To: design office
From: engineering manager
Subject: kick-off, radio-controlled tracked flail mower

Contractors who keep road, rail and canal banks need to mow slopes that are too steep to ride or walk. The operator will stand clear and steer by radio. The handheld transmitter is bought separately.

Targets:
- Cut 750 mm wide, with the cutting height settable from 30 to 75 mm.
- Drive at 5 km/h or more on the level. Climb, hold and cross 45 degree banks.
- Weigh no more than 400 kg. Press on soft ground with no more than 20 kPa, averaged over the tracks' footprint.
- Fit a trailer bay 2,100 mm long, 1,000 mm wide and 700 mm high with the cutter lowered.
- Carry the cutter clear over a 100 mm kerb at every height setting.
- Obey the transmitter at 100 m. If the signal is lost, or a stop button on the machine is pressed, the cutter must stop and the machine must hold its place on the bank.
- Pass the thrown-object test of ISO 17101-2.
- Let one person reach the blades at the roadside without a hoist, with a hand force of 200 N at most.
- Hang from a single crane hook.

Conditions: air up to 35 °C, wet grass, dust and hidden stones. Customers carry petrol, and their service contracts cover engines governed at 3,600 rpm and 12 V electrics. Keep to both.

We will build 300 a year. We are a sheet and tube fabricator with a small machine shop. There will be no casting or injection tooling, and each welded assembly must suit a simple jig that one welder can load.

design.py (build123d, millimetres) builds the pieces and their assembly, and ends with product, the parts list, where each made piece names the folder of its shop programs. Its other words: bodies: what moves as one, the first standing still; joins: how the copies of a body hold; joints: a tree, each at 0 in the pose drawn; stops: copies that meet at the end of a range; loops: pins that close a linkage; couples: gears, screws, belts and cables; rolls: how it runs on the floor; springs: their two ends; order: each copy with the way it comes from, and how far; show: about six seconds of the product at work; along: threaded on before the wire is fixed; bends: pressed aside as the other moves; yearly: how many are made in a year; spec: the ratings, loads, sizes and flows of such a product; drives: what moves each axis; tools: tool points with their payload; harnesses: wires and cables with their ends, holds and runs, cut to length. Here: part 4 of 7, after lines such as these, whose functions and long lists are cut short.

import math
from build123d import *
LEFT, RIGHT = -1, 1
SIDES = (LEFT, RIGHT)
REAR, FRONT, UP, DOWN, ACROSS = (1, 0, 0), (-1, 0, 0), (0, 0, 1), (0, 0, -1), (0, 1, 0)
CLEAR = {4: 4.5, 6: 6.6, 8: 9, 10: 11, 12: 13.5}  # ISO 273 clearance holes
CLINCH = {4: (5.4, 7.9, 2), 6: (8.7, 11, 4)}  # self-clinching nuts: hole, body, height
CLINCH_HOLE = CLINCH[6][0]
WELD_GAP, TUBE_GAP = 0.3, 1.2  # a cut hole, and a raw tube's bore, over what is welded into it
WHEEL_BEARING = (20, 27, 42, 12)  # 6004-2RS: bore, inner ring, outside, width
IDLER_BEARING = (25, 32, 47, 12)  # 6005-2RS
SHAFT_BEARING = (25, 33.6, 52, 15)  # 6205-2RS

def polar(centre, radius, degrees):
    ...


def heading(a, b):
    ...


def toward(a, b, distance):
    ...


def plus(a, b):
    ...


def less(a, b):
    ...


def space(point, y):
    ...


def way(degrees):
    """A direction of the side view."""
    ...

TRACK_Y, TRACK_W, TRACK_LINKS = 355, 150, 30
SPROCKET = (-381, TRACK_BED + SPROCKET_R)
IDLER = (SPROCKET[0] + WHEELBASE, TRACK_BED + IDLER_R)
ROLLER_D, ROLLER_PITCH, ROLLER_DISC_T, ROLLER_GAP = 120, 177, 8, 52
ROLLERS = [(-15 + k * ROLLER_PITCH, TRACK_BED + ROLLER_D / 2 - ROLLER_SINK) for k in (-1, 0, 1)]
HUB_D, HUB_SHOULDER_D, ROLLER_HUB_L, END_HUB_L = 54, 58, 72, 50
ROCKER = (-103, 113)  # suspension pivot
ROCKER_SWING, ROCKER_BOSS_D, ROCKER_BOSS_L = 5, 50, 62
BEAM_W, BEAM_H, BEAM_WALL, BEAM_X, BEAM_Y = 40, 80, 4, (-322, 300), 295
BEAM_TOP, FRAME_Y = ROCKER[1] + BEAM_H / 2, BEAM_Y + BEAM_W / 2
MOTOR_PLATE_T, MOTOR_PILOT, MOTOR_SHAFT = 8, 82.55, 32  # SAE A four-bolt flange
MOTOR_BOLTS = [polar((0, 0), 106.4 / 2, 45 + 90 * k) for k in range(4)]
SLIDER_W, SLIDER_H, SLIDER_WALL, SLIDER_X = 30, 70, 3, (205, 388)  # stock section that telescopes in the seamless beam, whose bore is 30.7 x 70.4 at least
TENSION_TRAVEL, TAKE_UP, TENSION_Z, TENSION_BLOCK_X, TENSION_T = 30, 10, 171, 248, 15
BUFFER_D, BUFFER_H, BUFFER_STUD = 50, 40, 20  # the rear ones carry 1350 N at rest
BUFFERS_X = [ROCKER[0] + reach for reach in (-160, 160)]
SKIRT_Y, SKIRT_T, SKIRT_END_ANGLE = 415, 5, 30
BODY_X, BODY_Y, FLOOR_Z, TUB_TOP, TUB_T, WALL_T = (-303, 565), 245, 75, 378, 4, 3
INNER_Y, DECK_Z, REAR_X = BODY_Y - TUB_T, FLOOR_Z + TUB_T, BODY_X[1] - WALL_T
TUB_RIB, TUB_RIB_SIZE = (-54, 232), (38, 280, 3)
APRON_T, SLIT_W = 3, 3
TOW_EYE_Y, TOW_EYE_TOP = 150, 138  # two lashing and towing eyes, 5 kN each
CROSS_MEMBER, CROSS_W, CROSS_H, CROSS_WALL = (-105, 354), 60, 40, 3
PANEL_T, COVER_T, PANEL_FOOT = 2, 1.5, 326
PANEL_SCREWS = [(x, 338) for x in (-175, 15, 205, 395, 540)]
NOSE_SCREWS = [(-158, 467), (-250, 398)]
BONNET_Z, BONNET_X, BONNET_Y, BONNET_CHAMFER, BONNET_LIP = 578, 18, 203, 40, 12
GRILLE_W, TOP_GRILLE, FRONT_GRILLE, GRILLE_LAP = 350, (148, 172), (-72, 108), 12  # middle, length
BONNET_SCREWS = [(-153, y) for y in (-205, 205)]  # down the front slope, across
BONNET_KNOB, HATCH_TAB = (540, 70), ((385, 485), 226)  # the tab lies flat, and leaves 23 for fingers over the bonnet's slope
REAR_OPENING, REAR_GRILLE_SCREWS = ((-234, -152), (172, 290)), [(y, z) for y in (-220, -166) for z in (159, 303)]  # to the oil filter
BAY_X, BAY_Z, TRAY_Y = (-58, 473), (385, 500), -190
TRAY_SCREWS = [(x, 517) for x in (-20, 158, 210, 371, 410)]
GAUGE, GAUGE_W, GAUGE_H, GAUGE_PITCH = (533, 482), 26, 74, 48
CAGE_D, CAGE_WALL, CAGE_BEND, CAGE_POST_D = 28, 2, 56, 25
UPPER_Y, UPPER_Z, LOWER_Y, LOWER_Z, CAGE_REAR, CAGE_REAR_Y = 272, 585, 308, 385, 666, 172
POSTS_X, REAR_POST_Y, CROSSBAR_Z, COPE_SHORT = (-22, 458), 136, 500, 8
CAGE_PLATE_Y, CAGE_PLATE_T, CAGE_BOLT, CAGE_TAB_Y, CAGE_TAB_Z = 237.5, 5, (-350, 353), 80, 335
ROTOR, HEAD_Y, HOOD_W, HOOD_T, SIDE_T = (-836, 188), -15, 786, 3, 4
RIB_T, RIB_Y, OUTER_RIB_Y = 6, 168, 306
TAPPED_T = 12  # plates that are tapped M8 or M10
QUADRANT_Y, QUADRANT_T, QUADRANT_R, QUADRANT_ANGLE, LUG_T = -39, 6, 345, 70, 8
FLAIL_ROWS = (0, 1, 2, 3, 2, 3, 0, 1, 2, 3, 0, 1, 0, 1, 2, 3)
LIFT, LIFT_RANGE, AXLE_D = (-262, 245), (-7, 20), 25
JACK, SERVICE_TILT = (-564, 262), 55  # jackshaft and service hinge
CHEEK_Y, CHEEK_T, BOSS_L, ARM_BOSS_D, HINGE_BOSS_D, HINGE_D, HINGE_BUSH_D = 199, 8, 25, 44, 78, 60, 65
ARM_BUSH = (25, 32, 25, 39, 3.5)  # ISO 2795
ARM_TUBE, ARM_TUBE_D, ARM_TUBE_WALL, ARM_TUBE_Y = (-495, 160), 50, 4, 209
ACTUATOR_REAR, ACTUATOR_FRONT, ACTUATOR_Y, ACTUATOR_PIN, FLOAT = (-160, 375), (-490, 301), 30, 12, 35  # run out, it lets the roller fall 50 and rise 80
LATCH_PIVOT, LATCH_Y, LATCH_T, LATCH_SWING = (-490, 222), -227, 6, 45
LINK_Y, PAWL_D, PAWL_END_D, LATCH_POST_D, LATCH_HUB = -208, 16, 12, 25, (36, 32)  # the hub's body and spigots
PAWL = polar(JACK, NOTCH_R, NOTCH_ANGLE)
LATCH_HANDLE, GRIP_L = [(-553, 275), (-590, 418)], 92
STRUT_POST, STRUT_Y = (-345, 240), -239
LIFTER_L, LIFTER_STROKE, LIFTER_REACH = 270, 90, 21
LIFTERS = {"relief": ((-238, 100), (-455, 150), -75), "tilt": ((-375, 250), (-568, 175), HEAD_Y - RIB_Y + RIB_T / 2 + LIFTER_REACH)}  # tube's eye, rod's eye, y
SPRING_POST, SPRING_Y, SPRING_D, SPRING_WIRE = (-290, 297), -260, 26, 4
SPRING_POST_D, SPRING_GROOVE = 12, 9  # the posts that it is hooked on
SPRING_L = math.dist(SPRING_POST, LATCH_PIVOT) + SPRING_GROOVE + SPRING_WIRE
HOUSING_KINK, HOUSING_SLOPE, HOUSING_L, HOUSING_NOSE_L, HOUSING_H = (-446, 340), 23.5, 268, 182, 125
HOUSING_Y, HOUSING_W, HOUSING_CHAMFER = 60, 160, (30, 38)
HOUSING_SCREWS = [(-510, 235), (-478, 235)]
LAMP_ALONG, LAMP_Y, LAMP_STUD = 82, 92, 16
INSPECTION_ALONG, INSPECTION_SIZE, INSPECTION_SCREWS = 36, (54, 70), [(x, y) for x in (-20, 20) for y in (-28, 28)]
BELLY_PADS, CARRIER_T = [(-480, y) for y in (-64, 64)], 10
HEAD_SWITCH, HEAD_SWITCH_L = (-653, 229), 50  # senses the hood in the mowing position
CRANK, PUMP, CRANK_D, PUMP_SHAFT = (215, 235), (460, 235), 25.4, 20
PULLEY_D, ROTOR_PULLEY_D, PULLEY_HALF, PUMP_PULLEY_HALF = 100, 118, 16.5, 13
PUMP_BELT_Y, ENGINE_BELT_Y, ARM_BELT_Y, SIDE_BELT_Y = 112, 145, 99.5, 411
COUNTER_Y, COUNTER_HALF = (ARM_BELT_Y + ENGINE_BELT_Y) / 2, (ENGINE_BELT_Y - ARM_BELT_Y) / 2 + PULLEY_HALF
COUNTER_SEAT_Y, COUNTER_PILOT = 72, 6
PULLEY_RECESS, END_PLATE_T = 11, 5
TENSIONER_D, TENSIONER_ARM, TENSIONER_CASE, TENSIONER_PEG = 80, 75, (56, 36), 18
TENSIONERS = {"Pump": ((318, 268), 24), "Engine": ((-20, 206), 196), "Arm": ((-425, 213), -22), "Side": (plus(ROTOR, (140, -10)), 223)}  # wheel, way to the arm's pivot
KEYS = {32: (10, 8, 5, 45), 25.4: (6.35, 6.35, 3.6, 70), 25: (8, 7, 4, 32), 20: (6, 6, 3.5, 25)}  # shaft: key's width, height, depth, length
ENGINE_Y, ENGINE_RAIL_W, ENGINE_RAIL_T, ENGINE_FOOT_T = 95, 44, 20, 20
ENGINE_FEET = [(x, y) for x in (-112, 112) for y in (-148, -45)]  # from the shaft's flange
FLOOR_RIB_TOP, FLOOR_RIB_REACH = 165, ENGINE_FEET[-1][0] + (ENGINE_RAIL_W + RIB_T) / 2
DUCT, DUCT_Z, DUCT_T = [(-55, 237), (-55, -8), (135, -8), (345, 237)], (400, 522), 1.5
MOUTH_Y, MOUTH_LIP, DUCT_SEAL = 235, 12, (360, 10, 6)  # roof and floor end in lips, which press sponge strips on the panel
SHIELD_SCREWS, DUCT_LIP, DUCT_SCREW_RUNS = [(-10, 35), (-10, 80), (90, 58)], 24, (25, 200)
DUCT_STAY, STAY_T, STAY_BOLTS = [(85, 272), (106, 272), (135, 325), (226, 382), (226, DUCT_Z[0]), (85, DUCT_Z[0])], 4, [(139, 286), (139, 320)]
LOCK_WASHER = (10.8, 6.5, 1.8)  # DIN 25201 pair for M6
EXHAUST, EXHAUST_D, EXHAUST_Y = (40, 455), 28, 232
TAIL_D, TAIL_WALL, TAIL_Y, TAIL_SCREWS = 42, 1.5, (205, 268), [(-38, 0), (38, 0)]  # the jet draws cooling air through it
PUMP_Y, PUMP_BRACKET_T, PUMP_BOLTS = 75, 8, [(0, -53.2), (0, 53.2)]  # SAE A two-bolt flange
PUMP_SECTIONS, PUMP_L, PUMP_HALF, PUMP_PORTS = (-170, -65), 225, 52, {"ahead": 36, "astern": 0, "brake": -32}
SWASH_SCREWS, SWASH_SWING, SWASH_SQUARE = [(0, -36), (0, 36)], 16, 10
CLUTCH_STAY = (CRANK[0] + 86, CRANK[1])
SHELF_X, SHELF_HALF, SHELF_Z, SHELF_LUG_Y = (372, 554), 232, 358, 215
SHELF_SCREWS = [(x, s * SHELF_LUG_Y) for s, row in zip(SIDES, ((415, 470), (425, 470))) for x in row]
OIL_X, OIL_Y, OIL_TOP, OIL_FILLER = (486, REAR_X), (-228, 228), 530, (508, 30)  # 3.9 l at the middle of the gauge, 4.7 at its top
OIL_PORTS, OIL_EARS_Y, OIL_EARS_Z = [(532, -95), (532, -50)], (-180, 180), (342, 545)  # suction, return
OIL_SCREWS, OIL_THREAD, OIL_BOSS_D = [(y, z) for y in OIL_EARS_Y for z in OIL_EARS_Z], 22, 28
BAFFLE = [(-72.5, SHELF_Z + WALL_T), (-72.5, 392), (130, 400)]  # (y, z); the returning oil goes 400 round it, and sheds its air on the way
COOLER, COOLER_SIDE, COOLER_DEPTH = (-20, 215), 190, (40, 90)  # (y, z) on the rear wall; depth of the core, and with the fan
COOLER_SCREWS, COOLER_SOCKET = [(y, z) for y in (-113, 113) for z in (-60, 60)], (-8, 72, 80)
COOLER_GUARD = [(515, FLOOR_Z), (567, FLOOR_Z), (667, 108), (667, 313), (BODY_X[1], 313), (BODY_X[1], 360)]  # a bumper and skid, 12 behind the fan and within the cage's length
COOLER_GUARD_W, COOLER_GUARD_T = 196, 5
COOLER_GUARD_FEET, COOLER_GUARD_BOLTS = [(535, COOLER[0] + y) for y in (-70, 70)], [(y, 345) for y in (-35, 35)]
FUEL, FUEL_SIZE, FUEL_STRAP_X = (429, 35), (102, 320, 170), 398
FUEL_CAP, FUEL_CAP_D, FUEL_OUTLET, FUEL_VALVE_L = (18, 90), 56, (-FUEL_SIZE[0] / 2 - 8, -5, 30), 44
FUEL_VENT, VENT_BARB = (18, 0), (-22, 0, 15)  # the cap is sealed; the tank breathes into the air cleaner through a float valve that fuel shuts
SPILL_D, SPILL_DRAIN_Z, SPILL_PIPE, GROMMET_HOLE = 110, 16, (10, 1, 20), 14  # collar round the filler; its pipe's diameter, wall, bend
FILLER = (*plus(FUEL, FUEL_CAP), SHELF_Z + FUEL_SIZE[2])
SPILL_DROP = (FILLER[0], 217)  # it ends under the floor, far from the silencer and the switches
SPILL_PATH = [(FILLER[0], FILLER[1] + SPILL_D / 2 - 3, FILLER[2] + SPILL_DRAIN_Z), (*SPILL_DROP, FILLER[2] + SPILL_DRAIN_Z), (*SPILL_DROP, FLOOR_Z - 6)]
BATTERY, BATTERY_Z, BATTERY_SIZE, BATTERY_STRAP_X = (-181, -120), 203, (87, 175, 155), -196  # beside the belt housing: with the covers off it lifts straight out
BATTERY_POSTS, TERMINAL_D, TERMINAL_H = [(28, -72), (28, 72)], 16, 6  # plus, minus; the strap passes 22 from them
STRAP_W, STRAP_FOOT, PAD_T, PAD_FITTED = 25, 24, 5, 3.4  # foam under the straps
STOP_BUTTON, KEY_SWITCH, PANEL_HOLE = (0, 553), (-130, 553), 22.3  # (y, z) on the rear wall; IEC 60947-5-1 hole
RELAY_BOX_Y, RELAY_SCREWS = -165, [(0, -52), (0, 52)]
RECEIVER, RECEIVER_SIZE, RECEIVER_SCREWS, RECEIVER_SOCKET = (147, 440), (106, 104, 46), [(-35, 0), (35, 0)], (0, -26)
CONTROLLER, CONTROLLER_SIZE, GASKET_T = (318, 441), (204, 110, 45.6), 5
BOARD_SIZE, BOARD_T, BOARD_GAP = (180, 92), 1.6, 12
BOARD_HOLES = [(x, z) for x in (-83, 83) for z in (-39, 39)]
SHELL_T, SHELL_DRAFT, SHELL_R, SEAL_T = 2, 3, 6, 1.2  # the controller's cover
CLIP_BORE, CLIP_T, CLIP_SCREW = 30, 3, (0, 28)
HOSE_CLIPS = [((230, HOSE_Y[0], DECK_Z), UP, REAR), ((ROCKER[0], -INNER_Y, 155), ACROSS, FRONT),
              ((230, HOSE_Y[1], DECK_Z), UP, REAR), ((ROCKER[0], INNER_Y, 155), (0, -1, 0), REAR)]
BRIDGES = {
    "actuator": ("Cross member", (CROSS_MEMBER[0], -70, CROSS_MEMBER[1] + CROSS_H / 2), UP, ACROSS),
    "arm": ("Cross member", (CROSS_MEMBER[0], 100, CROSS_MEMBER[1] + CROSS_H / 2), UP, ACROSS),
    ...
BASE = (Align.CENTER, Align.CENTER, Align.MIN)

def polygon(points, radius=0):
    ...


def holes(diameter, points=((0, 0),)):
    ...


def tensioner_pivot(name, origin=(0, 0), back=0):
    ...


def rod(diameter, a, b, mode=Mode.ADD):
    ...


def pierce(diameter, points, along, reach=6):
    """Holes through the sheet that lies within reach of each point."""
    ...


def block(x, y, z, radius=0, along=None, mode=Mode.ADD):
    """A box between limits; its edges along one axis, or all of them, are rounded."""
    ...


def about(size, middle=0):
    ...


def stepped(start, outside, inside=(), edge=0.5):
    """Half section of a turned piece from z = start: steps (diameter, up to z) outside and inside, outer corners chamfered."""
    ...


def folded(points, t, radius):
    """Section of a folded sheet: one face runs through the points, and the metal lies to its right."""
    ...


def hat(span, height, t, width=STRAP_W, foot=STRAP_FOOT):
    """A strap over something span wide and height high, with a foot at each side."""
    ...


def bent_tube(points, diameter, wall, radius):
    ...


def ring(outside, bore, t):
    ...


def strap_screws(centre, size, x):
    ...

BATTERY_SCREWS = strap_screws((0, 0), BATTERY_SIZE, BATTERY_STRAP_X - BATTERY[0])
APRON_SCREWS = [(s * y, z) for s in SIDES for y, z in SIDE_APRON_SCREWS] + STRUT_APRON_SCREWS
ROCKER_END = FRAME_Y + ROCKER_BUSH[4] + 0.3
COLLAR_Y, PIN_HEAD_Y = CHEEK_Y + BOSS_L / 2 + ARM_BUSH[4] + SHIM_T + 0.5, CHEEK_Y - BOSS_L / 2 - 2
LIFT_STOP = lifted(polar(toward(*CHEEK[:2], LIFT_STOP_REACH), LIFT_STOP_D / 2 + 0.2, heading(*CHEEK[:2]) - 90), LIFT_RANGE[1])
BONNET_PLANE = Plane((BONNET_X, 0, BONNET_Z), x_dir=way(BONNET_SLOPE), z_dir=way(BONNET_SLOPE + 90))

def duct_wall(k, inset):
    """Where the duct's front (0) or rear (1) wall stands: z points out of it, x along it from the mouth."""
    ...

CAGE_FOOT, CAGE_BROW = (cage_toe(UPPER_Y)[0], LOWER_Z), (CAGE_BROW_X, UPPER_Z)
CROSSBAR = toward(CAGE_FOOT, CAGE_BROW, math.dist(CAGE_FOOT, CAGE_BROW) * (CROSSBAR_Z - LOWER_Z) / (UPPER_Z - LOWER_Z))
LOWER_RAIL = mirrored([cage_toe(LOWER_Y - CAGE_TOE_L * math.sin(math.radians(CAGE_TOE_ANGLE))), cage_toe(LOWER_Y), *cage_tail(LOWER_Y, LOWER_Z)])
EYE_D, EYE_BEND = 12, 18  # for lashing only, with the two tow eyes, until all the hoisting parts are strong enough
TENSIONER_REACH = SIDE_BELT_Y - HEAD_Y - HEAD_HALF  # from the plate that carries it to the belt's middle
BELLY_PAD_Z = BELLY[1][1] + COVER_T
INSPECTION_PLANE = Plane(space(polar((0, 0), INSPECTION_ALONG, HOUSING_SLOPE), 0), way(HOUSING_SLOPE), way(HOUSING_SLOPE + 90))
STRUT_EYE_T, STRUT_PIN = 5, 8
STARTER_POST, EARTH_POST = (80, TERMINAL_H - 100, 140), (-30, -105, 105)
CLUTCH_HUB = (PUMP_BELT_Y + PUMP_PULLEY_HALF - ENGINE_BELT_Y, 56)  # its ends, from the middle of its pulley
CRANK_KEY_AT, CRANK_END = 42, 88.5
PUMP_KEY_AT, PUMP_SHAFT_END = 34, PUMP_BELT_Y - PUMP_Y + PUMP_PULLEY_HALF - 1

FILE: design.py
def make_cooler_guard():
    with BuildPart() as guard:
        extrude(Plane.XZ.offset(-COOLER[0]) * folded(COOLER_GUARD, COOLER_GUARD_T, 10), amount=COOLER_GUARD_W / 2, both=True)
        for s in SIDES:  # clear of the cage's tabs
            block((BODY_X[1] - 20, BODY_X[1] + 22), sorted((s * (CAGE_TAB_Y - 25), s * BODY_Y)), (300, TUB_TOP), 5, Axis.Z, Mode.SUBTRACT)
        with BuildSketch(Plane.YZ.offset(COOLER_GUARD[2][0])), Locations((COOLER[0], 210)), GridLocations(22, 0, 8, 1):
            SlotOverall(160, 14, rotation=90)  # the fan's air
        extrude(amount=COOLER_GUARD_T, mode=Mode.SUBTRACT)
        pierce(CLEAR[10], [(*p, FLOOR_Z) for p in COOLER_GUARD_FEET], UP)
        pierce(CLEAR[10], [(BODY_X[1], *p) for p in COOLER_GUARD_BOLTS], REAR)
        pierce(24, [space(toward(*COOLER_GUARD[1:3], 48), COOLER[0] + 76)], way(heading(*COOLER_GUARD[1:3]) + 90))  # under the drain plug
    return guard.part

def make_tank_shelf():
    section = folded([(SHELF_X[1], SHELF_Z - WALL_T), (SHELF_X[0], SHELF_Z - WALL_T), (SHELF_X[0], SHELF_Z + 17)], WALL_T, WALL_T)
    with BuildPart() as shelf:
        extrude(Plane.XZ * section, amount=SHELF_HALF, both=True)
        pierce(8, [(*p, SHELF_Z) for p in SHELF_SCREWS], (0, 0, 1))
        pierce(CLINCH_HOLE, [(*p, SHELF_Z) for p in strap_screws(FUEL, FUEL_SIZE, FUEL_STRAP_X)], (0, 0, 1))
        block((OIL_PORTS[0][0] - 20, BODY_X[1] + 20), (OIL_PORTS[0][1] - 20, OIL_PORTS[1][1] + 20), about(10, SHELF_Z), 15, Axis.Z, Mode.SUBTRACT)
        pierce(GROMMET_HOLE, [(*SPILL_DROP, SHELF_Z)], (0, 0, 1))
    return shelf.part


SHELF_LUG_HOLE = 16


def make_shelf_lug():
    wall, under = INNER_Y - SHELF_LUG_Y, PANEL_FOOT - SHELF_Z - 4
    with BuildPart() as lug:  # welded to the tub below the side panel
        with BuildSketch():
            add(polygon([(-10, 0), (-10, under - 8), (wall, under - 30), (wall, under), (10, under), (10, 0)], [0, 8, 0, 0, 5, 0]))
        extrude(amount=TAPPED_T / 2, both=True)
        pierce(6, [(0, 0)], (0, 1, 0), SHELF_LUG_HOLE)
    return lug.part


def make_oil_tank_pan():
    top = OIL_TOP - PANEL_T
    section = folded([(OIL_Y[1], top), (OIL_Y[1], SHELF_Z), (OIL_Y[0], SHELF_Z), (OIL_Y[0], top)], WALL_T, WALL_T)
    with BuildPart() as tank:
        extrude(Plane.YZ.offset(OIL_X[0] + PANEL_T) * section, amount=OIL_X[1] - OIL_X[0] - 2 * PANEL_T, dir=(1, 0, 0))
        fillet(tank.edges().filter_by(Axis.Y).group_by(Axis.Z)[-1].group_by(Axis.X)[0], PANEL_T)
        pierce(OIL_BOSS_D + WELD_GAP, [(*p, SHELF_Z) for p in OIL_PORTS], (0, 0, 1))
        pierce(10.5, [(GAUGE[0], OIL_Y[0], z) for z in about(GAUGE_PITCH, GAUGE[1])], (0, 1, 0))
    return tank.part


def make_oil_tank_shell():
    section = folded([(OIL_X[0], SHELF_Z), (OIL_X[0], OIL_TOP), (OIL_X[1] - PANEL_T, OIL_TOP)], PANEL_T, PANEL_T)
    with BuildPart() as tank:
        extrude(Plane.XZ.offset(-OIL_Y[0]) * section, amount=OIL_Y[1] - OIL_Y[0], dir=(0, 1, 0))
        pierce(OIL_BOSS_D + WELD_GAP, [(*OIL_FILLER, OIL_TOP)], (0, 0, 1))
    return tank.part


def make_oil_tank_back():
    with BuildPart() as back:
        with BuildSketch(Plane.YZ):
            add(polygon([(OIL_Y[0], SHELF_Z), (OIL_Y[1], SHELF_Z), (OIL_Y[1], OIL_TOP), (OIL_Y[0], OIL_TOP)]))
            with Locations(*[(y, sum(OIL_EARS_Z) / 2) for y in OIL_EARS_Y]):
                RectangleRounded(40, OIL_EARS_Z[1] - OIL_EARS_Z[0] + 24, 8)
            holes(CLINCH_HOLE, OIL_SCREWS)
        extrude(amount=PANEL_T)
    return back.part


def make_oil_tank_baffle():
    with BuildPart() as baffle:
        extrude(Plane.YZ.offset(sum(OIL_X) / 2) * folded(BAFFLE, PANEL_T, PANEL_T), amount=(OIL_X[1] - OIL_X[0]) / 2 - PANEL_T, both=True)
    return baffle.part


def make_tank_boss():
    with BuildPart() as boss:  # M22 x 1.5 port, ISO 9974
        revolve(stepped(-2, [(OIL_BOSS_D, 0), (32, 12)], edge=0.3), Axis.Z)
        pierce(OIL_THREAD, [(0, 0)], (0, 0, 1), 12)
    return boss.part


NIPPLE_L, RETURN_NIPPLE, SUCTION_NIPPLE = 24, (12, 9), (19, 15)  # hose and bore: 2.9 m/s back, 1 m/s to the charge pump


def make_hose_nipple(hose, bore):
    with BuildPart() as nipple:
        with BuildSketch():
            RegularPolygon(13.5, 6, major_radius=False)
        extrude(amount=6)
        revolve(stepped(-10, [(OIL_THREAD, 0), (hose, NIPPLE_L)], edge=0.3), Axis.Z)
        pierce(bore, [(0, 0)], (0, 0, 1), NIPPLE_L)
    return nipple.part


def make_breather_cap():
    with BuildPart() as cap:
        revolve(stepped(-10, [(OIL_THREAD, 0), (32, 18)], edge=1), Axis.Z)
    return cap.part


def make_oil_gauge():
    with BuildPart() as gauge:
        with BuildSketch():
            SlotOverall(GAUGE_H, GAUGE_W, rotation=90)
        extrude(amount=15)
        fillet(gauge.edges().group_by(Axis.Z)[-1], 3)
        pierce(10.1, [(0, y) for y in about(GAUGE_PITCH)], (0, 0, 1), 20)
    return gauge.part


def make_gauge_bolt():
    screw = make_fastener("ISO4017 M10x30")
    with BuildPart() as bolt:
        add(screw)
        rod(4, (0, 0, -30), (0, 0, -5), Mode.SUBTRACT)
        pierce(3, [(0, 0, -7.5)], (1, 0, 0))
    return bolt.part


def make_fuel_tank():
    length, width, height = FUEL_SIZE
    with BuildPart() as tank:
        block(about(length), about(width), (0, height), 12)
        for x in about(STRAP_W + 3.4, FUEL_STRAP_X - FUEL[0]):
            block(about(3, x), about(width - 60), (height - 6, height + 5))  # seat of the strap
        rod(FUEL_CAP_D, (*FUEL_CAP, height - 4), (*FUEL_CAP, height + 42))  # neck and cap
        rod(16, FUEL_OUTLET, (-length / 2, *FUEL_OUTLET[1:]))
        pierce(10, [FUEL_OUTLET], REAR, 9)
        pierce(20, [(*FUEL_VENT, height)], UP, 30)
    return tank.part


def make_fuel_valve():
    with BuildPart() as valve:
        revolve(stepped(-8, [(10, 0), (26, FUEL_VALVE_L - 10), (8, FUEL_VALVE_L)]), Axis.Z)
        block((0, 34), about(22), (6, 30), 3, Axis.X)  # coil with its Deutsch DT socket
    return valve.part


def make_vent_valve():
    with BuildPart() as valve:
        revolve(stepped(-28, [(20, 0), (30, 4), (18, 22)]), Axis.Z)
        rod(6, (0, 0, VENT_BARB[2]), VENT_BARB)
    return valve.part


def make_spill_collar():
    """It seals between the tank's neck and the bonnet: what is spilt in filling leaves by its drain."""
    top, z = BONNET_Z - COVER_T - FILLER[2] + 0.3, SPILL_DRAIN_Z
    with BuildPart() as collar:
        revolve(stepped(0, [(FUEL_CAP_D + 6, 8), (SPILL_D, top)]), Axis.Z)
        rod(15, (0, 40, z), (0, 66, z))
        rod(SPILL_D - 8, (0, 0, 11), (0, 0, top), Mode.SUBTRACT)
        pierce(FUEL_CAP_D - 0.6, [(0, 0)], (0, 0, 1), top)
        rod(SPILL_PIPE[0] - 0.4, (0, 40, z), (0, 66, z), Mode.SUBTRACT)
    return collar.part


def make_spill_pipe():
    with BuildPart() as pipe:
        bent_tube(SPILL_PATH, *SPILL_PIPE)
    return pipe.part


def make_pipe_grommet():
    with BuildPart() as grommet:
        revolve(stepped(-3, [(GROMMET_HOLE + 1, 0), (GROMMET_HOLE, TUB_T), (20, TUB_T + 3)], [(SPILL_PIPE[0] - 0.2, TUB_T + 3)]), Axis.Z)
    return grommet.part


def make_tank_insulation():
    with BuildPart() as pad:  # keeps the oil's heat from the fuel
        with BuildSketch():
            RectangleRounded(300, 150, 2)
        extrude(amount=PAD_T)
    return pad.part


def make_strap_pad():
    with BuildPart() as pad:
        with BuildSketch():
            RectangleRounded(STRAP_W, 160, 2)
        extrude(amount=-PAD_T)
    return pad.part


def strap(size, foot=0):
    with BuildPart() as band:
        hat(size[1] + 1, size[2] + PAD_FITTED - foot, PANEL_T)
        pierce(CLEAR[6], strap_screws((0, 0), size, 0), (0, 0, 1))
    return band.part


def make_fuel_tank_strap():
    return strap(FUEL_SIZE)


def make_battery_strap():
    return strap(BATTERY_SIZE, LUG_T)


def make_battery_frame():
    length, width, _ = BATTERY_SIZE
    with BuildPart() as frame:
        with BuildSketch():
            RectangleRounded(length + 26, width + 2 * STRAP_FOOT + 4, 6)
            RectangleRounded(length + 1.5, width + 1.5, 3, mode=Mode.SUBTRACT)
            holes(6, BATTERY_SCREWS)
        extrude(amount=LUG_T)
    return frame.part


def make_battery_stand():
    (length, width, _), height = BATTERY_SIZE, BATTERY_Z - DECK_Z
    leg = width / 2 + STRAP_FOOT + 10
    with BuildPart() as stand:  # bridges the left track's hoses
        extrude(Plane.YZ * folded([(-INNER_Y - BATTERY[1], 0), (leg, 0), (leg, -height)], WALL_T, WALL_T), amount=length / 2 + 8, both=True)
        block(about(length - 30), about(width - 40), about(10), 10, Axis.Z, Mode.SUBTRACT)
        pierce(60, [(0, leg, -height / 2)], ACROSS)
        pierce(8, BATTERY_SCREWS, UP)
    return stand.part


def make_battery():
    length, width, height = BATTERY_SIZE
    with BuildPart() as battery:
        block(about(length), about(width), (0, height), 4)
        for x, y in BATTERY_POSTS:
            rod(TERMINAL_D, (x, y, height), (x, y, height + TERMINAL_H))
        pierce(6, [(*p, height) for p in BATTERY_POSTS], (0, 0, 1), 8)
    return battery.part


def make_terminal_boot():
    """It grips a live post, and covers its screw and the cable's lug."""
    with BuildPart() as boot:
        revolve(stepped(0, [(24, 18)], edge=2), Axis.Z)
        block(about(19), (0, 26), (0, 16), 2, Axis.Y)
        rod(TERMINAL_D - 1, (0, 0, 0), (0, 0, TERMINAL_H), Mode.SUBTRACT)
        rod(20, (0, 0, TERMINAL_H - 1), (0, 0, 15), Mode.SUBTRACT)
        block(about(15), (TERMINAL_D / 2 + 2, 26), (0, 14), mode=Mode.SUBTRACT)
        block(about(15), (0, 26), (TERMINAL_H - 3, 14), mode=Mode.SUBTRACT)
    return boot.part


def make_relay_box():
    with BuildPart() as box:
        block(about(30), about(124), (0, 4), 8, Axis.Z)
        block(about(58), about(84), (0, 52), 5, Axis.Z)
        block((29, 36), about(42, 8), about(22, 32), 3, Axis.X)  # Deutsch DT socket
        pierce(CLEAR[6], RELAY_SCREWS, (0, 0, 1))
    return box.part


SWITCH_DEPTH = 32


def panel_switch(collar):
    with BuildPart() as body:
        revolve(stepped(-SWITCH_DEPTH, [(20, -13), (22, 0), (29.5, collar)], [(0, collar - 7), (18.2, collar)]), Axis.Z)
    return body.part


def make_stop_button_body():
    return panel_switch(11)


def make_stop_button_head():
    with BuildPart() as head:
        rod(18, (0, 0, 9), (0, 0, 20))
        rod(40, (0, 0, 20), (0, 0, 39))
        fillet(head.edges().sort_by(Axis.Z)[-1], 9)
    return head.part


def make_key_switch_body():
    return panel_switch(9)


def make_key_switch_lock():
    with BuildPart() as lock:
        rod(18, (0, 0, 2), (0, 0, 12))
        block(about(2.5), about(8), (12, 22))
        block(about(2.5), about(22), (20, 42), 7, Axis.X)
    return lock.part


def make_switch_nut():
    return ring(29, 22, 6)


# Standard parts

HEXAGON = {6: (10, 4, 5.2, 7), 8: (13, 5.3, 6.8, 9.2), 10: (16, 6.4, 8.4, 11.4), 12: (18, 7.5, 10.8, 14.4)}  # flats, head, nut, nut with insert
WASHERS = {"ISO7089": {10: (20, 10.5, 2), 12: (24, 13, 2.5)}, "DIN9021": {6: (18, 6.4, 1.6), 10: (30, 10.5, 2.5)}, "DIN440": {12: (44, 13.5, 4)}}
E_CLIPS = {6: (12, 0.7), 9: (18.5, 1.1)}


def make_fastener(name):
    """A screw, nut, washer or clip by its standard's name."""
    standard, size = name.split()[:2]
    d, length = [*map(int, size.lstrip("M").split("x")), 0][:2]
    if standard in WASHERS:
        return ring(*WASHERS[standard][d])
    with BuildPart() as part:
        if standard in ("ISO4017", "ISO4032", "ISO7040", "DIN929"):
            flats, head, nut, insert = HEXAGON[d]
            with BuildSketch():
                RegularPolygon(flats / 2, 6, major_radius=False)
            extrude(amount=head if length else nut)
            if standard == "ISO7040":
                rod(0.92 * flats, (0, 0, nut), (0, 0, insert))
        elif standard == "CLINCH":
            hole, body, height = CLINCH[d]
            rod(hole, (0, 0, -0.9), (0, 0, 0))
            rod(body, (0, 0, 0), (0, 0, height))
        elif standard == "DIN6799":
            Cylinder(E_CLIPS[d][0] / 2, E_CLIPS[d][1], align=BASE)
            block((0, 2 * d), about(0.85 * d), (0, 2), mode=Mode.SUBTRACT)
        else:
            head = {"ISO7380": [(0, 0), (0.875, 0), (0.875, 0.1), (0.72, 0.37), (0.4, 0.55), (0, 0.55)], "ISO4762": [(0, 0), (0.8, 0), (0.8, 0.9), (0.7, 1), (0, 1)],
                    "ISO10642": [(0, -0.62), (0.5, -0.62), (1.12, 0), (0, 0)]}[standard]
            revolve(polygon([(r * d, 0, z * d) for r, z in head]), Axis.Z)
        if length:
            rod(d, (0, 0, 0), (0, 0, -length))
        else:
            pierce(d, [(0, 0)], (0, 0, 1), 20)
        if standard in ("ISO7380", "ISO4762", "ISO10642"):
            with BuildSketch(Plane.XY.offset(head[-1][1] * d)):
                RegularPolygon(0.31 * d, 6, major_radius=False)
            extrude(amount=-0.35 * d, mode=Mode.SUBTRACT)
    return part.part


def make_bearing_inner(bearing):
    return ring(bearing[1], bearing[0], bearing[3])


def make_bearing_outer(bearing):
    return ring(bearing[2], bearing[1] + 0.1, bearing[3])


def make_flanged_bush(bush):
    bore, outside, length, rim, t = bush
    with BuildPart() as part:
        revolve(stepped(t - length, [(outside, 0), (rim, t)], [(bore, t)]), Axis.Z)
    return part.part


def make_key(shaft):
    """A parallel key as it lies in its shaft."""
    width, height, depth, length = KEYS[shaft]
    with BuildPart() as key:
        with BuildSketch(Plane.YZ.offset(shaft / 2 - depth)):
            SlotOverall(length, width, rotation=90)
        extrude(amount=height)
    return key.part


# Where each copy lies

def at(point, y, side=LEFT, turn=0):
    """At a point of the side view, with the piece's z across the machine and its x turned from rearward."""
    return Plane(space(point, y), x_dir=way(turn), z_dir=(0, side, 0)).location


def facing(point, direction):
    return Plane(point, z_dir=direction).location


def outward(points, y, middle=0):
    """On the left, then on the right, with z pointing away from the middle."""
    return [at(p, middle + s * y, s) for s in SIDES for p in points]


def inward(points, y, middle=0):
    return [at(p, middle + s * y, -s) for s in SIDES for p in points]


def alike(points, y, middle=0):
    return [at(p, middle + s * y) for s in SIDES for p in points]


def along_z(places, *levels):
    return [place * Pos(0, 0, z) for place in places for z in levels]


def pattern(places, points, z=0):
    return [place * Pos(*p, z) for place in places for p in points]


def on_head(*points):
    return [plus(ROTOR, p) for p in points]


def flush_seats(places, bearing, length):
    return along_z(places, -length / 2, length / 2 - bearing[3])


def tensioner_places(name, y, side):
    """A tensioner whose plate lies opposite to side."""
    wheel, turn = TENSIONERS[name]
    place = [at(wheel, y, side, turn)]
    return {f"{name} tensioner hub": place, f"{name} tensioner wheel": place,
            f"{name} tensioner bolt": pattern(place, [(TENSIONER_ARM, 0)], TENSIONER_CASE[1] - TENSIONER_REACH)}


def track_places():
    rollers, idlers, sprockets, motors = outward(ROLLERS, TRACK_Y), outward([IDLER], TRACK_Y), outward([SPROCKET], TRACK_Y), outward([SPROCKET], FRAME_Y)

    def on_screw(x):
        return [Plane.YZ.offset(x).location * Pos(s * BEAM_Y, TENSION_Z) for s in SIDES]

    return {
        "Track beam": alike([ROCKER], BEAM_Y),
        "Rocker boss": inward([ROCKER], FRAME_Y),
        "Outer rocker bush": outward([ROCKER], FRAME_Y),
        "Inner rocker bush": inward([ROCKER], FRAME_Y - ROCKER_BOSS_L),
        "Rocker washer": outward([ROCKER], ROCKER_END),
        "Rocker bolt": outward([ROCKER], ROCKER_END + 4),
        "Motor plate": alike([SPROCKET], FRAME_Y + MOTOR_PLATE_T / 2),
        "Track motor": motors,
        "Track motor shaft": motors,
        "Motor bolt": pattern(motors, MOTOR_BOLTS, MOTOR_PLATE_T),
        "Sprocket key": sprockets,
        "Sprocket hub": sprockets,
        "Sprocket": sprockets,
        "Sprocket washer": along_z(sprockets, END_HUB_L / 2),
        "Sprocket bolt": along_z(sprockets, END_HUB_L / 2 + 4),
        "Roller axle": rollers,
        "Roller hub": rollers,
        "Roller disc": along_z(rollers, -ROLLER_GAP / 2 - ROLLER_DISC_T, ROLLER_GAP / 2),
        "Roller bearing inner": flush_seats(rollers, WHEEL_BEARING, ROLLER_HUB_L),
        "Roller bearing outer": flush_seats(rollers, WHEEL_BEARING, ROLLER_HUB_L),
        "Roller spacer": along_z(rollers, WHEEL_BEARING[3] - ROLLER_HUB_L / 2),
        "Outer spacer": along_z(rollers, ROLLER_HUB_L / 2),
        "Left outer beam": [at((0, 0), -SKIRT_Y)],
        "Right outer beam": [at((0, 0), SKIRT_Y)],
        "Roller screw": outward(ROLLERS, SKIRT_Y),
        "Tension slider": alike([(SLIDER_X[0], ROCKER[1])], BEAM_Y),
        "Tension block": on_screw(TENSION_BLOCK_X),
        "Tension lug": on_screw(BEAM_X[1] + TENSION_TRAVEL),
        "Tension screw": [place * Rot(180, 0, 0) for place in on_screw(TENSION_BLOCK_X)],
        "Tension nut": along_z(on_screw(TENSION_BLOCK_X + TENSION_T + 0.2), 0, HEXAGON[12][2]),  # jammed together as a thrust collar
        "Tension lock nut": on_screw(BEAM_X[1] + TENSION_TRAVEL + TENSION_T),
        "Idler plate": alike([IDLER], BEAM_Y + SLIDER_W / 2 + LUG_T / 2),
        "Idler axle": idlers,
        "Idler hub": idlers,
        "Idler wheel": idlers,
        "Idler bearing inner": flush_seats(idlers, IDLER_BEARING, END_HUB_L),
        "Idler bearing outer": flush_seats(idlers, IDLER_BEARING, END_HUB_L),
        "Idler spacer": along_z(idlers, IDLER_BEARING[3] - END_HUB_L / 2),
        "Idler end plate": along_z(idlers, END_HUB_L / 2),
        "Idler bolt": along_z(idlers, END_HUB_L / 2 + END_PLATE_T),
        "Rubber track": alike([SPROCKET], TRACK_Y),
    }


def chassis_places():
    seats = [(x, BEAM_TOP + BUFFER_H) for x in BUFFERS_X]
    buffers = [Pos(x, s * BEAM_Y, BEAM_TOP) for s in SIDES for x in BUFFERS_X]
    engine, pump, battery, relays = Pos(space(CRANK, ENGINE_Y)), Pos(space(PUMP, PUMP_Y)), Pos(*BATTERY, BATTERY_Z), Pos(CROSS_MEMBER[0], RELAY_BOX_Y, CROSS_MEMBER[1] + CROSS_H / 2 + LUG_T)
    clips, cooler = [Plane(foot, along, up).location for foot, up, along in HOSE_CLIPS], Pos(BODY_X[1], *COOLER)
    swash = [pump * Pos(0, y, PUMP_HALF) for y in PUMP_SECTIONS]
    pump_bolts = [at(plus(PUMP, p), PUMP_Y + PUMP_BRACKET_T, RIGHT) for p in PUMP_BOLTS]
    feet = [facing((CRANK[0] + x, ENGINE_Y + y, FLOOR_Z), DOWN) for x, y in ENGINE_FEET]
    clutch, pump_pulley = [at(CRANK, ENGINE_BELT_Y, RIGHT)], [at(PUMP, PUMP_BELT_Y, RIGHT)]
    stop, key = (Plane.YZ.offset(BODY_X[1]).location * Pos(*p) for p in (STOP_BUTTON, KEY_SWITCH))
    gauge = [at(GAUGE, OIL_Y[0])]
    apron, apron_screws = Pos(BODY_X[0] - APRON_T / 2, 0, 0), [facing((BODY_X[0] - APRON_T, *p), FRONT) for p in APRON_SCREWS]
    guard_bolts = [*((facing((*p, FLOOR_Z), DOWN), TUB_T) for p in COOLER_GUARD_FEET), *((facing((BODY_X[1], *p), REAR), WALL_T) for p in COOLER_GUARD_BOLTS)]
    return {
        "Tub": [Pos()],
        "Front wall": [Pos(BODY_X[0], 0, 0)],
        "Rear wall": [Pos(BODY_X[1], 0, 0)],
        "Tow eye": alike([(BODY_X[1], DECK_Z)], TOW_EYE_Y),
        "Pulley guard": [Pos()],
        "Knob nut": [facing((*BONNET_KNOB, BONNET_Z - COVER_T - WALL_T), DOWN)],
        "Weld nut": [facing((REAR_X, s * CAGE_TAB_Y, CAGE_TAB_Z), FRONT) for s in SIDES],
        "Rear grille": [Pos(BODY_X[1], 0, 0)],
        "Rear grille nut": [facing((REAR_X, *p), FRONT) for p in REAR_GRILLE_SCREWS],
        "Rear grille screw": [facing((BODY_X[1] + PANEL_T, *p), REAR) for p in REAR_GRILLE_SCREWS],
        "Side apron": [apron * Rot(0, 0, 180), apron],
        "Strut apron": [apron],
        "Apron nut": [facing((BODY_X[0] + WALL_T, *p), REAR) for p in APRON_SCREWS],
        "Apron washer": apron_screws,
        "Apron screw": along_z(apron_screws, 1.6),
        "Hose clip": clips,
        "Clip screw": [place * Rot(180, 0, 0) for place in pattern(clips, [CLIP_SCREW], -TUB_T)],
        "Clip nut": pattern(clips, [CLIP_SCREW], CLIP_T - 0.5),
        "Tensioner bracket": [at(tensioner_pivot("Engine"), ENGINE_BELT_Y - TENSIONER_REACH)],
        **tensioner_places("Engine", ENGINE_BELT_Y, RIGHT),
        **tensioner_places("Pump", PUMP_BELT_Y, RIGHT),
        "Pump tensioner nut": [at(tensioner_pivot("Pump"), PUMP_Y)],
        "Pivot tube": [at(ROCKER, 0)],
        "Pivot stub": outward([ROCKER], BODY_Y),
        "Axle collar": inward([LIFT], INNER_Y),
        "Collar plate": alike([LIFT], INNER_Y - RIB_T / 2),
        "Counter bracket": [at(LIFT, COUNTER_SEAT_Y)],
        "Tub rib": outward([TUB_RIB], BODY_Y),
        "Buffer bracket": [Pos(space(p, s * BODY_Y)) * Rot(0, 0, 90 + 90 * s) * Rot(90, 0, 0) for s in SIDES for p in seats],
        "Rubber buffer": buffers,
        "Buffer nut": along_z(buffers, BUFFER_H + TUB_T),
        "Cross member": [Pos(space(CROSS_MEMBER, 0)) * Rot(0, 0, 90)],
        "Actuator anchor": [at(ACTUATOR_REAR, ACTUATOR_Y)],
        "Engine rail": [Pos(CRANK[0] + x, ENGINE_Y, DECK_Z) for x, _ in ENGINE_FEET[::2]],
        "Floor rib": [Pos(CRANK[0] + reach, 0) for reach in (-FLOOR_RIB_REACH, FLOOR_RIB_REACH)],
        "Pump bracket": [at(PUMP, PUMP_Y + PUMP_BRACKET_T / 2)],
        "Cage lug": alike([CAGE_BOLT], CAGE_PLATE_Y - CAGE_PLATE_T / 2 - TAPPED_T / 2),
        "Lift stop": inward([LIFT_STOP], CAGE_PLATE_Y - CAGE_PLATE_T / 2 - 2),
        "Spring post": [at(SPRING_POST, -BODY_Y)],
        "Tie bridge": [Plane(foot, x_dir=along, z_dir=up).location * Rot(0, 0, 90) for _, foot, up, along in BRIDGES.values()],
        "Engine block": [engine],
        "Engine covers": [engine],
        "Engine silencer": [engine],
        "Heat shield": [Pos()],
        "Duct wall": [Pos()],
        "Shield washer": pattern([Pos()], SHIELD_SCREWS, DUCT_Z[1]),
        "Shield screw": pattern([Pos()], SHIELD_SCREWS, DUCT_Z[1] + LOCK_WASHER[2]),
        "Duct stay": [Pos()],
        "Duct stay bolt": [at(p, DUCT_STAY[0][0] + STAY_T, RIGHT) for p in STAY_BOLTS],
        "Duct floor": [Pos()],
        "Air chute": [Pos()],
        "Duct nut": [duct_wall(k, 2 * DUCT_T).location * Pos(run, 0) * Rot(180, 0, 0) for k in (0, 1) for run in DUCT_SCREW_RUNS],
        "Duct screw": [duct_wall(k, 0).location * Pos(run, 0) for k in (0, 1) for run in DUCT_SCREW_RUNS],
        "Crankshaft": [at(CRANK, ENGINE_Y, RIGHT)],
        "Engine washer": feet,
        "Engine bolt": along_z(feet, 2),
        "Crank key": [at(CRANK, ENGINE_Y + CRANK_KEY_AT, RIGHT)],
        "Crank pulley": [at(CRANK, PUMP_BELT_Y, RIGHT)],
        "Clutch rotor": clutch,
        "Clutch coil": clutch,
        "Clutch end plate": along_z(clutch, CLUTCH_HUB[1]),
        "Clutch bolt": along_z(clutch, CLUTCH_HUB[1] + END_PLATE_T),
        "Clutch stay": [at(CLUTCH_STAY, BODY_Y, RIGHT)],
        "Stay nut": [at(CLUTCH_STAY, INNER_Y)],
        "Tandem pump": [pump],
        "Pump shaft": [at(PUMP, PUMP_Y, RIGHT)],
        "Pump washer": pump_bolts,
        "Pump bolt": along_z(pump_bolts, 2),
        "Pump key": [at(PUMP, PUMP_Y + PUMP_KEY_AT, RIGHT)],
        "Pump pulley": pump_pulley,
        "Pump pulley end plate": along_z(pump_pulley, PUMP_PULLEY_HALF),
        "Pump pulley bolt": along_z(pump_pulley, PUMP_PULLEY_HALF + END_PLATE_T),
        "Pump belt": [at(CRANK, PUMP_BELT_Y)],
        "Swash actuator": swash,
        "Swash actuator hub": swash,
        "Swash trunnion": swash,
        "Swash screw": pattern(swash, SWASH_SCREWS, 4),
        "Oil filter": [at(PUMP, PUMP_Y - PUMP_L)],
        "Tank shelf": [Pos()],
        "Shelf lug": [Plane((x, y, SHELF_Z - WALL_T), x_dir=(0, y, 0), z_dir=(y, 0, 0)).location for x, y in SHELF_SCREWS],
        "Shelf screw": pattern([Pos()], SHELF_SCREWS, SHELF_Z),
        "Oil cooler": [cooler],
        "Cooler nut": [cooler * facing((-WALL_T, *p), FRONT) for p in COOLER_SCREWS],
        "Cooler screw": [cooler * facing((WALL_T, *p), REAR) for p in COOLER_SCREWS],
        "Cooler guard": [Pos()],
        "Cooler guard bolt": [place * Pos(0, 0, COOLER_GUARD_T) for place, _ in guard_bolts],
        "Cooler guard nut": [place * Pos(0, 0, -t) * Rot(180, 0, 0) for place, t in guard_bolts],
        "Oil tank pan": [Pos()],
        "Oil tank shell": [Pos()],
        "Oil tank back": [Pos(OIL_X[1] - PANEL_T, 0, 0)],
        "Oil tank baffle": [Pos()],
        "Tank boss": [*(facing((*p, SHELF_Z), DOWN) for p in OIL_PORTS), Pos(*OIL_FILLER, OIL_TOP)],
        "Suction nipple": [facing((*OIL_PORTS[0], SHELF_Z - 12), DOWN)],
        "Hose nipple": [facing((*OIL_PORTS[1], SHELF_Z - 12), DOWN)],
        "Breather cap": [Pos(*OIL_FILLER, OIL_TOP + 12)],
        "Oil tank nut": [facing((REAR_X - PANEL_T, *p), FRONT) for p in OIL_SCREWS],
        "Oil tank screw": [facing((BODY_X[1], *p), REAR) for p in OIL_SCREWS],
        "Oil gauge": gauge,
        "Gauge bolt": pattern(gauge, [(0, z) for z in about(GAUGE_PITCH)], 15),
        "Gauge nut": [at((GAUGE[0], z), OIL_Y[0] + WALL_T, RIGHT) for z in about(GAUGE_PITCH, GAUGE[1])],
        "Tank insulation": [Plane((OIL_X[0], FUEL[1], (SHELF_Z + OIL_TOP) / 2), ACROSS, FRONT).location],
        "Fuel tank": [Pos(*FUEL, SHELF_Z)],
        "Fuel valve": [Pos(*FUEL, SHELF_Z) * Plane(FUEL_OUTLET, x_dir=UP, z_dir=FRONT).location],
        "Vent valve": [Pos(*plus(FUEL, FUEL_VENT), FILLER[2])],
        "Spill collar": [Pos(FILLER)],
        "Spill pipe": [Pos()],
        "Pipe grommet": [Pos(*SPILL_DROP, FLOOR_Z)],
        "Fuel tank strap": [Pos(FUEL_STRAP_X, FUEL[1], SHELF_Z)],
        "Fuel strap screw": pattern([Pos()], strap_screws(FUEL, FUEL_SIZE, FUEL_STRAP_X), SHELF_Z + PANEL_T),
        "Fuel strap nut": [facing((*p, SHELF_Z - WALL_T), DOWN) for p in strap_screws(FUEL, FUEL_SIZE, FUEL_STRAP_X)],
        "Strap pad": [Pos(FUEL_STRAP_X, FUEL[1], SHELF_Z + FUEL_SIZE[2] + PAD_FITTED), Pos(BATTERY_STRAP_X, BATTERY[1], BATTERY_Z + BATTERY_SIZE[2] + PAD_FITTED)],
        "Battery": [battery],
        "Battery stand": [battery],
        "Battery frame": [battery],
        "Battery strap": [Pos(BATTERY_STRAP_X, BATTERY[1], BATTERY_Z + LUG_T)],
        "Battery strap screw": pattern([battery], BATTERY_SCREWS, LUG_T + PANEL_T),
        "Battery terminal screw": pattern([battery], BATTERY_POSTS, BATTERY_SIZE[2] + TERMINAL_H + 2),
        "Starter terminal screw": [engine * facing(STARTER_POST, (0, 1, 0)) * Pos(0, 0, 1.5)],
        "Terminal boot": [battery * Pos(*BATTERY_POSTS[0], BATTERY_SIZE[2]), engine * Plane(STARTER_POST, FRONT, ACROSS).location * Pos(0, 0, -TERMINAL_H)],
        "Earth screw": [engine * Pos(EARTH_POST) * Pos(0, 0, 1.5)],
        "Relay pad": along_z([relays], -LUG_T),
        "Relay box": [relays],
        "Relay box screw": pattern([relays], RELAY_SCREWS, 4),
        "Stop button body": [stop],
        "Stop button head": [stop],
        "Stop button nut": along_z([stop], -WALL_T - 6),
        "Key switch body": [key],
        "Key switch lock": [key],
        "Key switch nut": along_z([key], -WALL_T - 6),
    }

def cover_places():
    wall, lean = INNER_Y - PANEL_T, math.degrees(math.atan2(LOWER_Y - UPPER_Y, UPPER_Z - LOWER_Z))
    controller, middle_z = [at(CONTROLLER, TRAY_Y)], (UPPER_Z + LOWER_Z) / 2
    aerial = facing((RECEIVER[0] - RECEIVER_SIZE[0] / 2, TRAY_Y - 33, RECEIVER[1] - 12), FRONT)
    return {
        "Left panel": [at((0, 0), -wall - PANEL_T / 2)],
        "Right panel": [at((0, 0), wall + PANEL_T / 2)],
        "Left panel nut": [at(p, -wall, RIGHT) for p in PANEL_SCREWS[:1] + PANEL_SCREWS[3:]],
        "Right panel nut": [at(p, wall) for p in PANEL_SCREWS],
        "Duct seal": [at((DUCT[0][0] + 15 + DUCT_SEAL[0] / 2, z), wall) for z in about(DUCT_Z[1] - DUCT_Z[0] + MOUTH_LIP + 1, sum(DUCT_Z) / 2)],
        "Tail pipe": [at(EXHAUST, sum(TAIL_Y) / 2)],
        "Tail pipe flange": [at(EXHAUST, INNER_Y, RIGHT)],
        "Tail pipe nut": pattern([at(EXHAUST, wall)], TAIL_SCREWS),
        "Tail pipe screw": pattern([at(EXHAUST, INNER_Y + PANEL_T, RIGHT)], TAIL_SCREWS),
        "Panel screw": outward(PANEL_SCREWS, BODY_Y),
        "Equipment tray": [Pos()],
        "Tray nut": [at(p, PANEL_T - wall, RIGHT) for p in TRAY_SCREWS + PANEL_SCREWS[1:3]],
        "Tray screw": [at(p, -INNER_Y) for p in TRAY_SCREWS],
        "Radio receiver": [at(RECEIVER, TRAY_Y)],
        "Aerial socket": [aerial],
        "Aerial": along_z([aerial], 22),
        "Receiver screw": [at(plus(RECEIVER, p), TRAY_Y + PANEL_T, RIGHT) for p in RECEIVER_SCREWS],
        "Board standoff": pattern(controller, BOARD_HOLES, -PANEL_T),
        "Controller board": [at(CONTROLLER, TRAY_Y - BOARD_GAP - BOARD_T, RIGHT)],
        "Cover standoff": pattern(controller, BOARD_HOLES, BOARD_GAP + BOARD_T),
        "Controller gasket": controller,
        "Controller cover": controller,
        "Sealing washer": pattern(controller, BOARD_HOLES, CONTROLLER_SIZE[2]),
        "Controller screw": pattern(controller, BOARD_HOLES, CONTROLLER_SIZE[2] + 0.8 * SEAL_T),
        "Nose panel": [Pos()],
        "Nose nut": inward(NOSE_SCREWS, wall - PANEL_T),
        "Nose screw": outward(NOSE_SCREWS, INNER_Y),
        "Bonnet": [Pos()],
        "Top grille": [Pos(TOP_GRILLE[0], 0, BONNET_Z - COVER_T)],
        "Front grille": [BONNET_PLANE.location * Pos(FRONT_GRILLE[0], 0, -COVER_T)],
        "Filler hatch": [Pos(0, 0, BONNET_Z + COVER_T)],
        "Bonnet knob": [Pos(*BONNET_KNOB, BONNET_Z + COVER_T)],
        "Bonnet nut": [p * Rot(180, 0, 0) for p in pattern([BONNET_PLANE.location], BONNET_SCREWS, -COVER_T - PANEL_T)],
        "Bonnet screw": pattern([BONNET_PLANE.location], BONNET_SCREWS),
        "Lower rail": [Pos()],
        "Upper rail": [Pos()],
        "Side post": [Pos(x, s * (UPPER_Y + LOWER_Y) / 2, middle_z) * Rot(s * lean, 90, 0) for s in SIDES for x in POSTS_X],
        "Rear post": [at((CAGE_REAR, middle_z), s * REAR_POST_Y, turn=90) for s in SIDES],
        "Crossbar": [Plane(space(CROSSBAR, 0), x_dir=(0, 1, 0), z_dir=space(less(CAGE_BROW, CAGE_FOOT), 0)).location],
        "Lashing eye": [Pos(CROSSBAR[0], 0, CROSSBAR_Z + (CAGE_D + EYE_D) / 2)],
        "Cage plate": alike([CAGE_BOLT], CAGE_PLATE_Y),
        "Cage tab": alike([(BODY_X[1], CAGE_TAB_Z)], CAGE_TAB_Y),
        "Rail plug": [facing(end, Vector(end) - Vector(knee)) for end, knee in (LOWER_RAIL[:2], LOWER_RAIL[:-3:-1])],
        "Cage bolt": outward([CAGE_BOLT], CAGE_PLATE_Y + CAGE_PLATE_T / 2),
        "Cage tab bolt": [facing((BODY_X[1] + RIB_T, s * CAGE_TAB_Y, CAGE_TAB_Z), REAR) for s in SIDES],
    }


ACTUATOR_WAY, STRUT_WAY, HANDLE_WAY = heading(ACTUATOR_REAR, ACTUATOR_FRONT), heading(STRUT_POST, PAWL), heading(*LATCH_HANDLE)
LAMP = polar(HOUSING_KINK, LAMP_ALONG, HOUSING_SLOPE)
SPRING_ENDS = [toward(SPRING_POST, LATCH_PIVOT, run - (SPRING_GROOVE + SPRING_WIRE) / 2) for run in (0, SPRING_L)]


def arm_places():
    counter, pins = [at(LIFT, COUNTER_Y, RIGHT)], [at(p, ACTUATOR_Y - 14, RIGHT) for p in (ACTUATOR_REAR, ACTUATOR_FRONT)]
    inside, pads = HOUSING_W / 2 - COVER_T, [Pos(x, HOUSING_Y + y, BELLY_PAD_Z) * Rot(0, 0, 90) for x, y in BELLY_PADS]
    (floor_eye, arm_eye, relief_y), (cheek_eye, rib_eye, tilt_y) = LIFTERS.values()
    end = HOUSING_KINK[0] - HOUSING_NOSE_L
    housing = Pos(space(HOUSING_KINK, HOUSING_Y))
    inspection = [housing * INSPECTION_PLANE.location]
    return {
        "Lift pin": outward([LIFT], PIN_HEAD_Y),
        "Arm shim": outward([LIFT], CHEEK_Y + BOSS_L / 2 + ARM_BUSH[4] + 0.5),
        "Axle washer": outward([LIFT], BODY_Y),
        "Axle bolt": outward([LIFT], BODY_Y + 4),
        "Counter axle": [at(LIFT, COUNTER_SEAT_Y, RIGHT)],
        "Counter axle washer": [at(LIFT, COUNTER_SEAT_Y - CARRIER_T)],
        "Counter axle bolt": [at(LIFT, COUNTER_SEAT_Y - CARRIER_T - 4)],
        "Counter pulley washer": along_z(counter, COUNTER_HALF),
        "Counter pulley bolt": along_z(counter, COUNTER_HALF + 2.5),
        "Counter pulley": counter,
        "Counter bearing inner": flush_seats(counter, SHAFT_BEARING, 2 * COUNTER_HALF),
        "Counter bearing outer": flush_seats(counter, SHAFT_BEARING, 2 * COUNTER_HALF),
        "Counter spacer": along_z(counter, SHAFT_BEARING[3] - COUNTER_HALF),
        "Engine belt": [at(LIFT, ENGINE_BELT_Y)],
        "Arm cheek": alike([LIFT], CHEEK_Y),
        "Arm tube": [at(ARM_TUBE, 0)],
        "Arm tube cap": outward([ARM_TUBE], ARM_TUBE_Y),
        "Arm boss": outward([LIFT], CHEEK_Y - BOSS_L / 2),
        "Arm bush": outward([LIFT], CHEEK_Y + BOSS_L / 2),
        "Hinge boss": outward([JACK], CHEEK_Y - BOSS_L / 2),
        "Hinge bush": outward([JACK], CHEEK_Y - BOSS_L / 2),
        "Lift lever": [at(LIFT, ACTUATOR_Y)],
        "Housing bracket": [at(LIFT, HOUSING_Y - inside + RIB_T / 2)],
        "Tensioner carrier": [at(LIFT, HOUSING_Y + inside - CARRIER_T / 2)],
        "Belly pad": pads,
        "Belly pan": [Pos(0, HOUSING_Y, 0)],
        "Belly screw": [place * Rot(180, 0, 0) for place in pattern(pads, RELAY_SCREWS, -COVER_T)],
        "Arm belt": [at(JACK, ARM_BELT_Y)],
        **tensioner_places("Arm", ARM_BELT_Y, LEFT),
        "Belt housing": [housing],
        "Housing nose": [housing],
        "Housing end": [housing * Pos(-HOUSING_NOSE_L, 0, 0)],
        "Housing screw": outward(HOUSING_SCREWS, HOUSING_W / 2, HOUSING_Y),
        "Inspection cover": inspection,
        "Inspection screw": pattern(inspection, INSPECTION_SCREWS, COVER_T),
        "Inspection nut": [place * Rot(180, 0, 0) for place in pattern(inspection, INSPECTION_SCREWS, -COVER_T)],
        "Head switch": [facing(space(HEAD_SWITCH, HOUSING_Y), REAR)],
        "Head switch nut": [facing((x, HOUSING_Y, HEAD_SWITCH[1]), out) for x, out in ((end - COVER_T, FRONT), (end, REAR))],
        "Work lamp": [Pos(space(LAMP, LAMP_Y)) * Rot(0, -HOUSING_SLOPE, 0)],
        "Lamp nut": along_z([facing(space(LAMP, LAMP_Y), way(HOUSING_SLOPE - 90))], COVER_T),
        "Lift actuator": [at(ACTUATOR_REAR, ACTUATOR_Y, turn=ACTUATOR_WAY)],
        "Lift actuator rod": [at(ACTUATOR_FRONT, ACTUATOR_Y, turn=ACTUATOR_WAY)],
        "Actuator pin": pins,
        "Actuator clip": [p * Rot(0, 0, -90) for p in along_z(pins, 28.3)],
        "Latch post": [at(LATCH_PIVOT, -CHEEK_Y - CHEEK_T / 2)],
        "Strut post": [at(STRUT_POST, -CHEEK_Y - CHEEK_T / 2)],
        "Latch lever": [at(LATCH_PIVOT, LATCH_Y)],
        "Latch link": [at(LATCH_PIVOT, LINK_Y)],
        "Latch hub": [at(LATCH_PIVOT, LINK_Y + LATCH_T / 2)],
        "Latch clip": [at(LATCH_PIVOT, LATCH_Y - LATCH_T / 2 - 0.2)],
        "Lever grip": [at(LATCH_HANDLE[1], LATCH_Y, turn=HANDLE_WAY)],
        "Pawl pin": [at(PAWL, LATCH_Y - LATCH_T / 2)],
        "Gas spring tube": [at(PAWL, STRUT_Y, turn=STRUT_WAY + 180)],
        "Gas spring rod": [at(STRUT_POST, STRUT_Y, turn=STRUT_WAY)],
        "Strut clip": [at(p, STRUT_Y - STRUT_EYE_T / 2 - 0.2, turn=STRUT_WAY + 90) for p in (STRUT_POST, PAWL)],
        "Relief spring": [Pos(space(SPRING_ENDS[0], SPRING_Y)) * Rot(0, 90 - heading(*SPRING_ENDS), 0)],
        "Floor lug": [at(floor_eye, relief_y - LIFTER_REACH)],
        "Arm lug": [at(arm_eye, relief_y - LIFTER_REACH, turn=heading(arm_eye, ARM_TUBE))],
        "Lifter pin": [at(eye, y - LIFTER_REACH, RIGHT) for eye, y in ((floor_eye, relief_y), (arm_eye, relief_y), (rib_eye, tilt_y))],
        "Lifter post": [at(cheek_eye, CHEEK_T / 2 - CHEEK_Y, RIGHT)],
        "Gas strut tube": [at(foot, y, turn=heading(foot, tip)) for foot, tip, y in LIFTERS.values()],
        "Gas strut rod": [at(tip, y, turn=heading(tip, foot)) for foot, tip, y in LIFTERS.values()],
        "Lifter clip": [at(eye, y + STRUT_EYE_T / 2 + 0.2, RIGHT, -90) for *eyes, y in LIFTERS.values() for eye in eyes],
    }


FLAIL_ANGLES = [90 * row - 90 for row in FLAIL_ROWS]
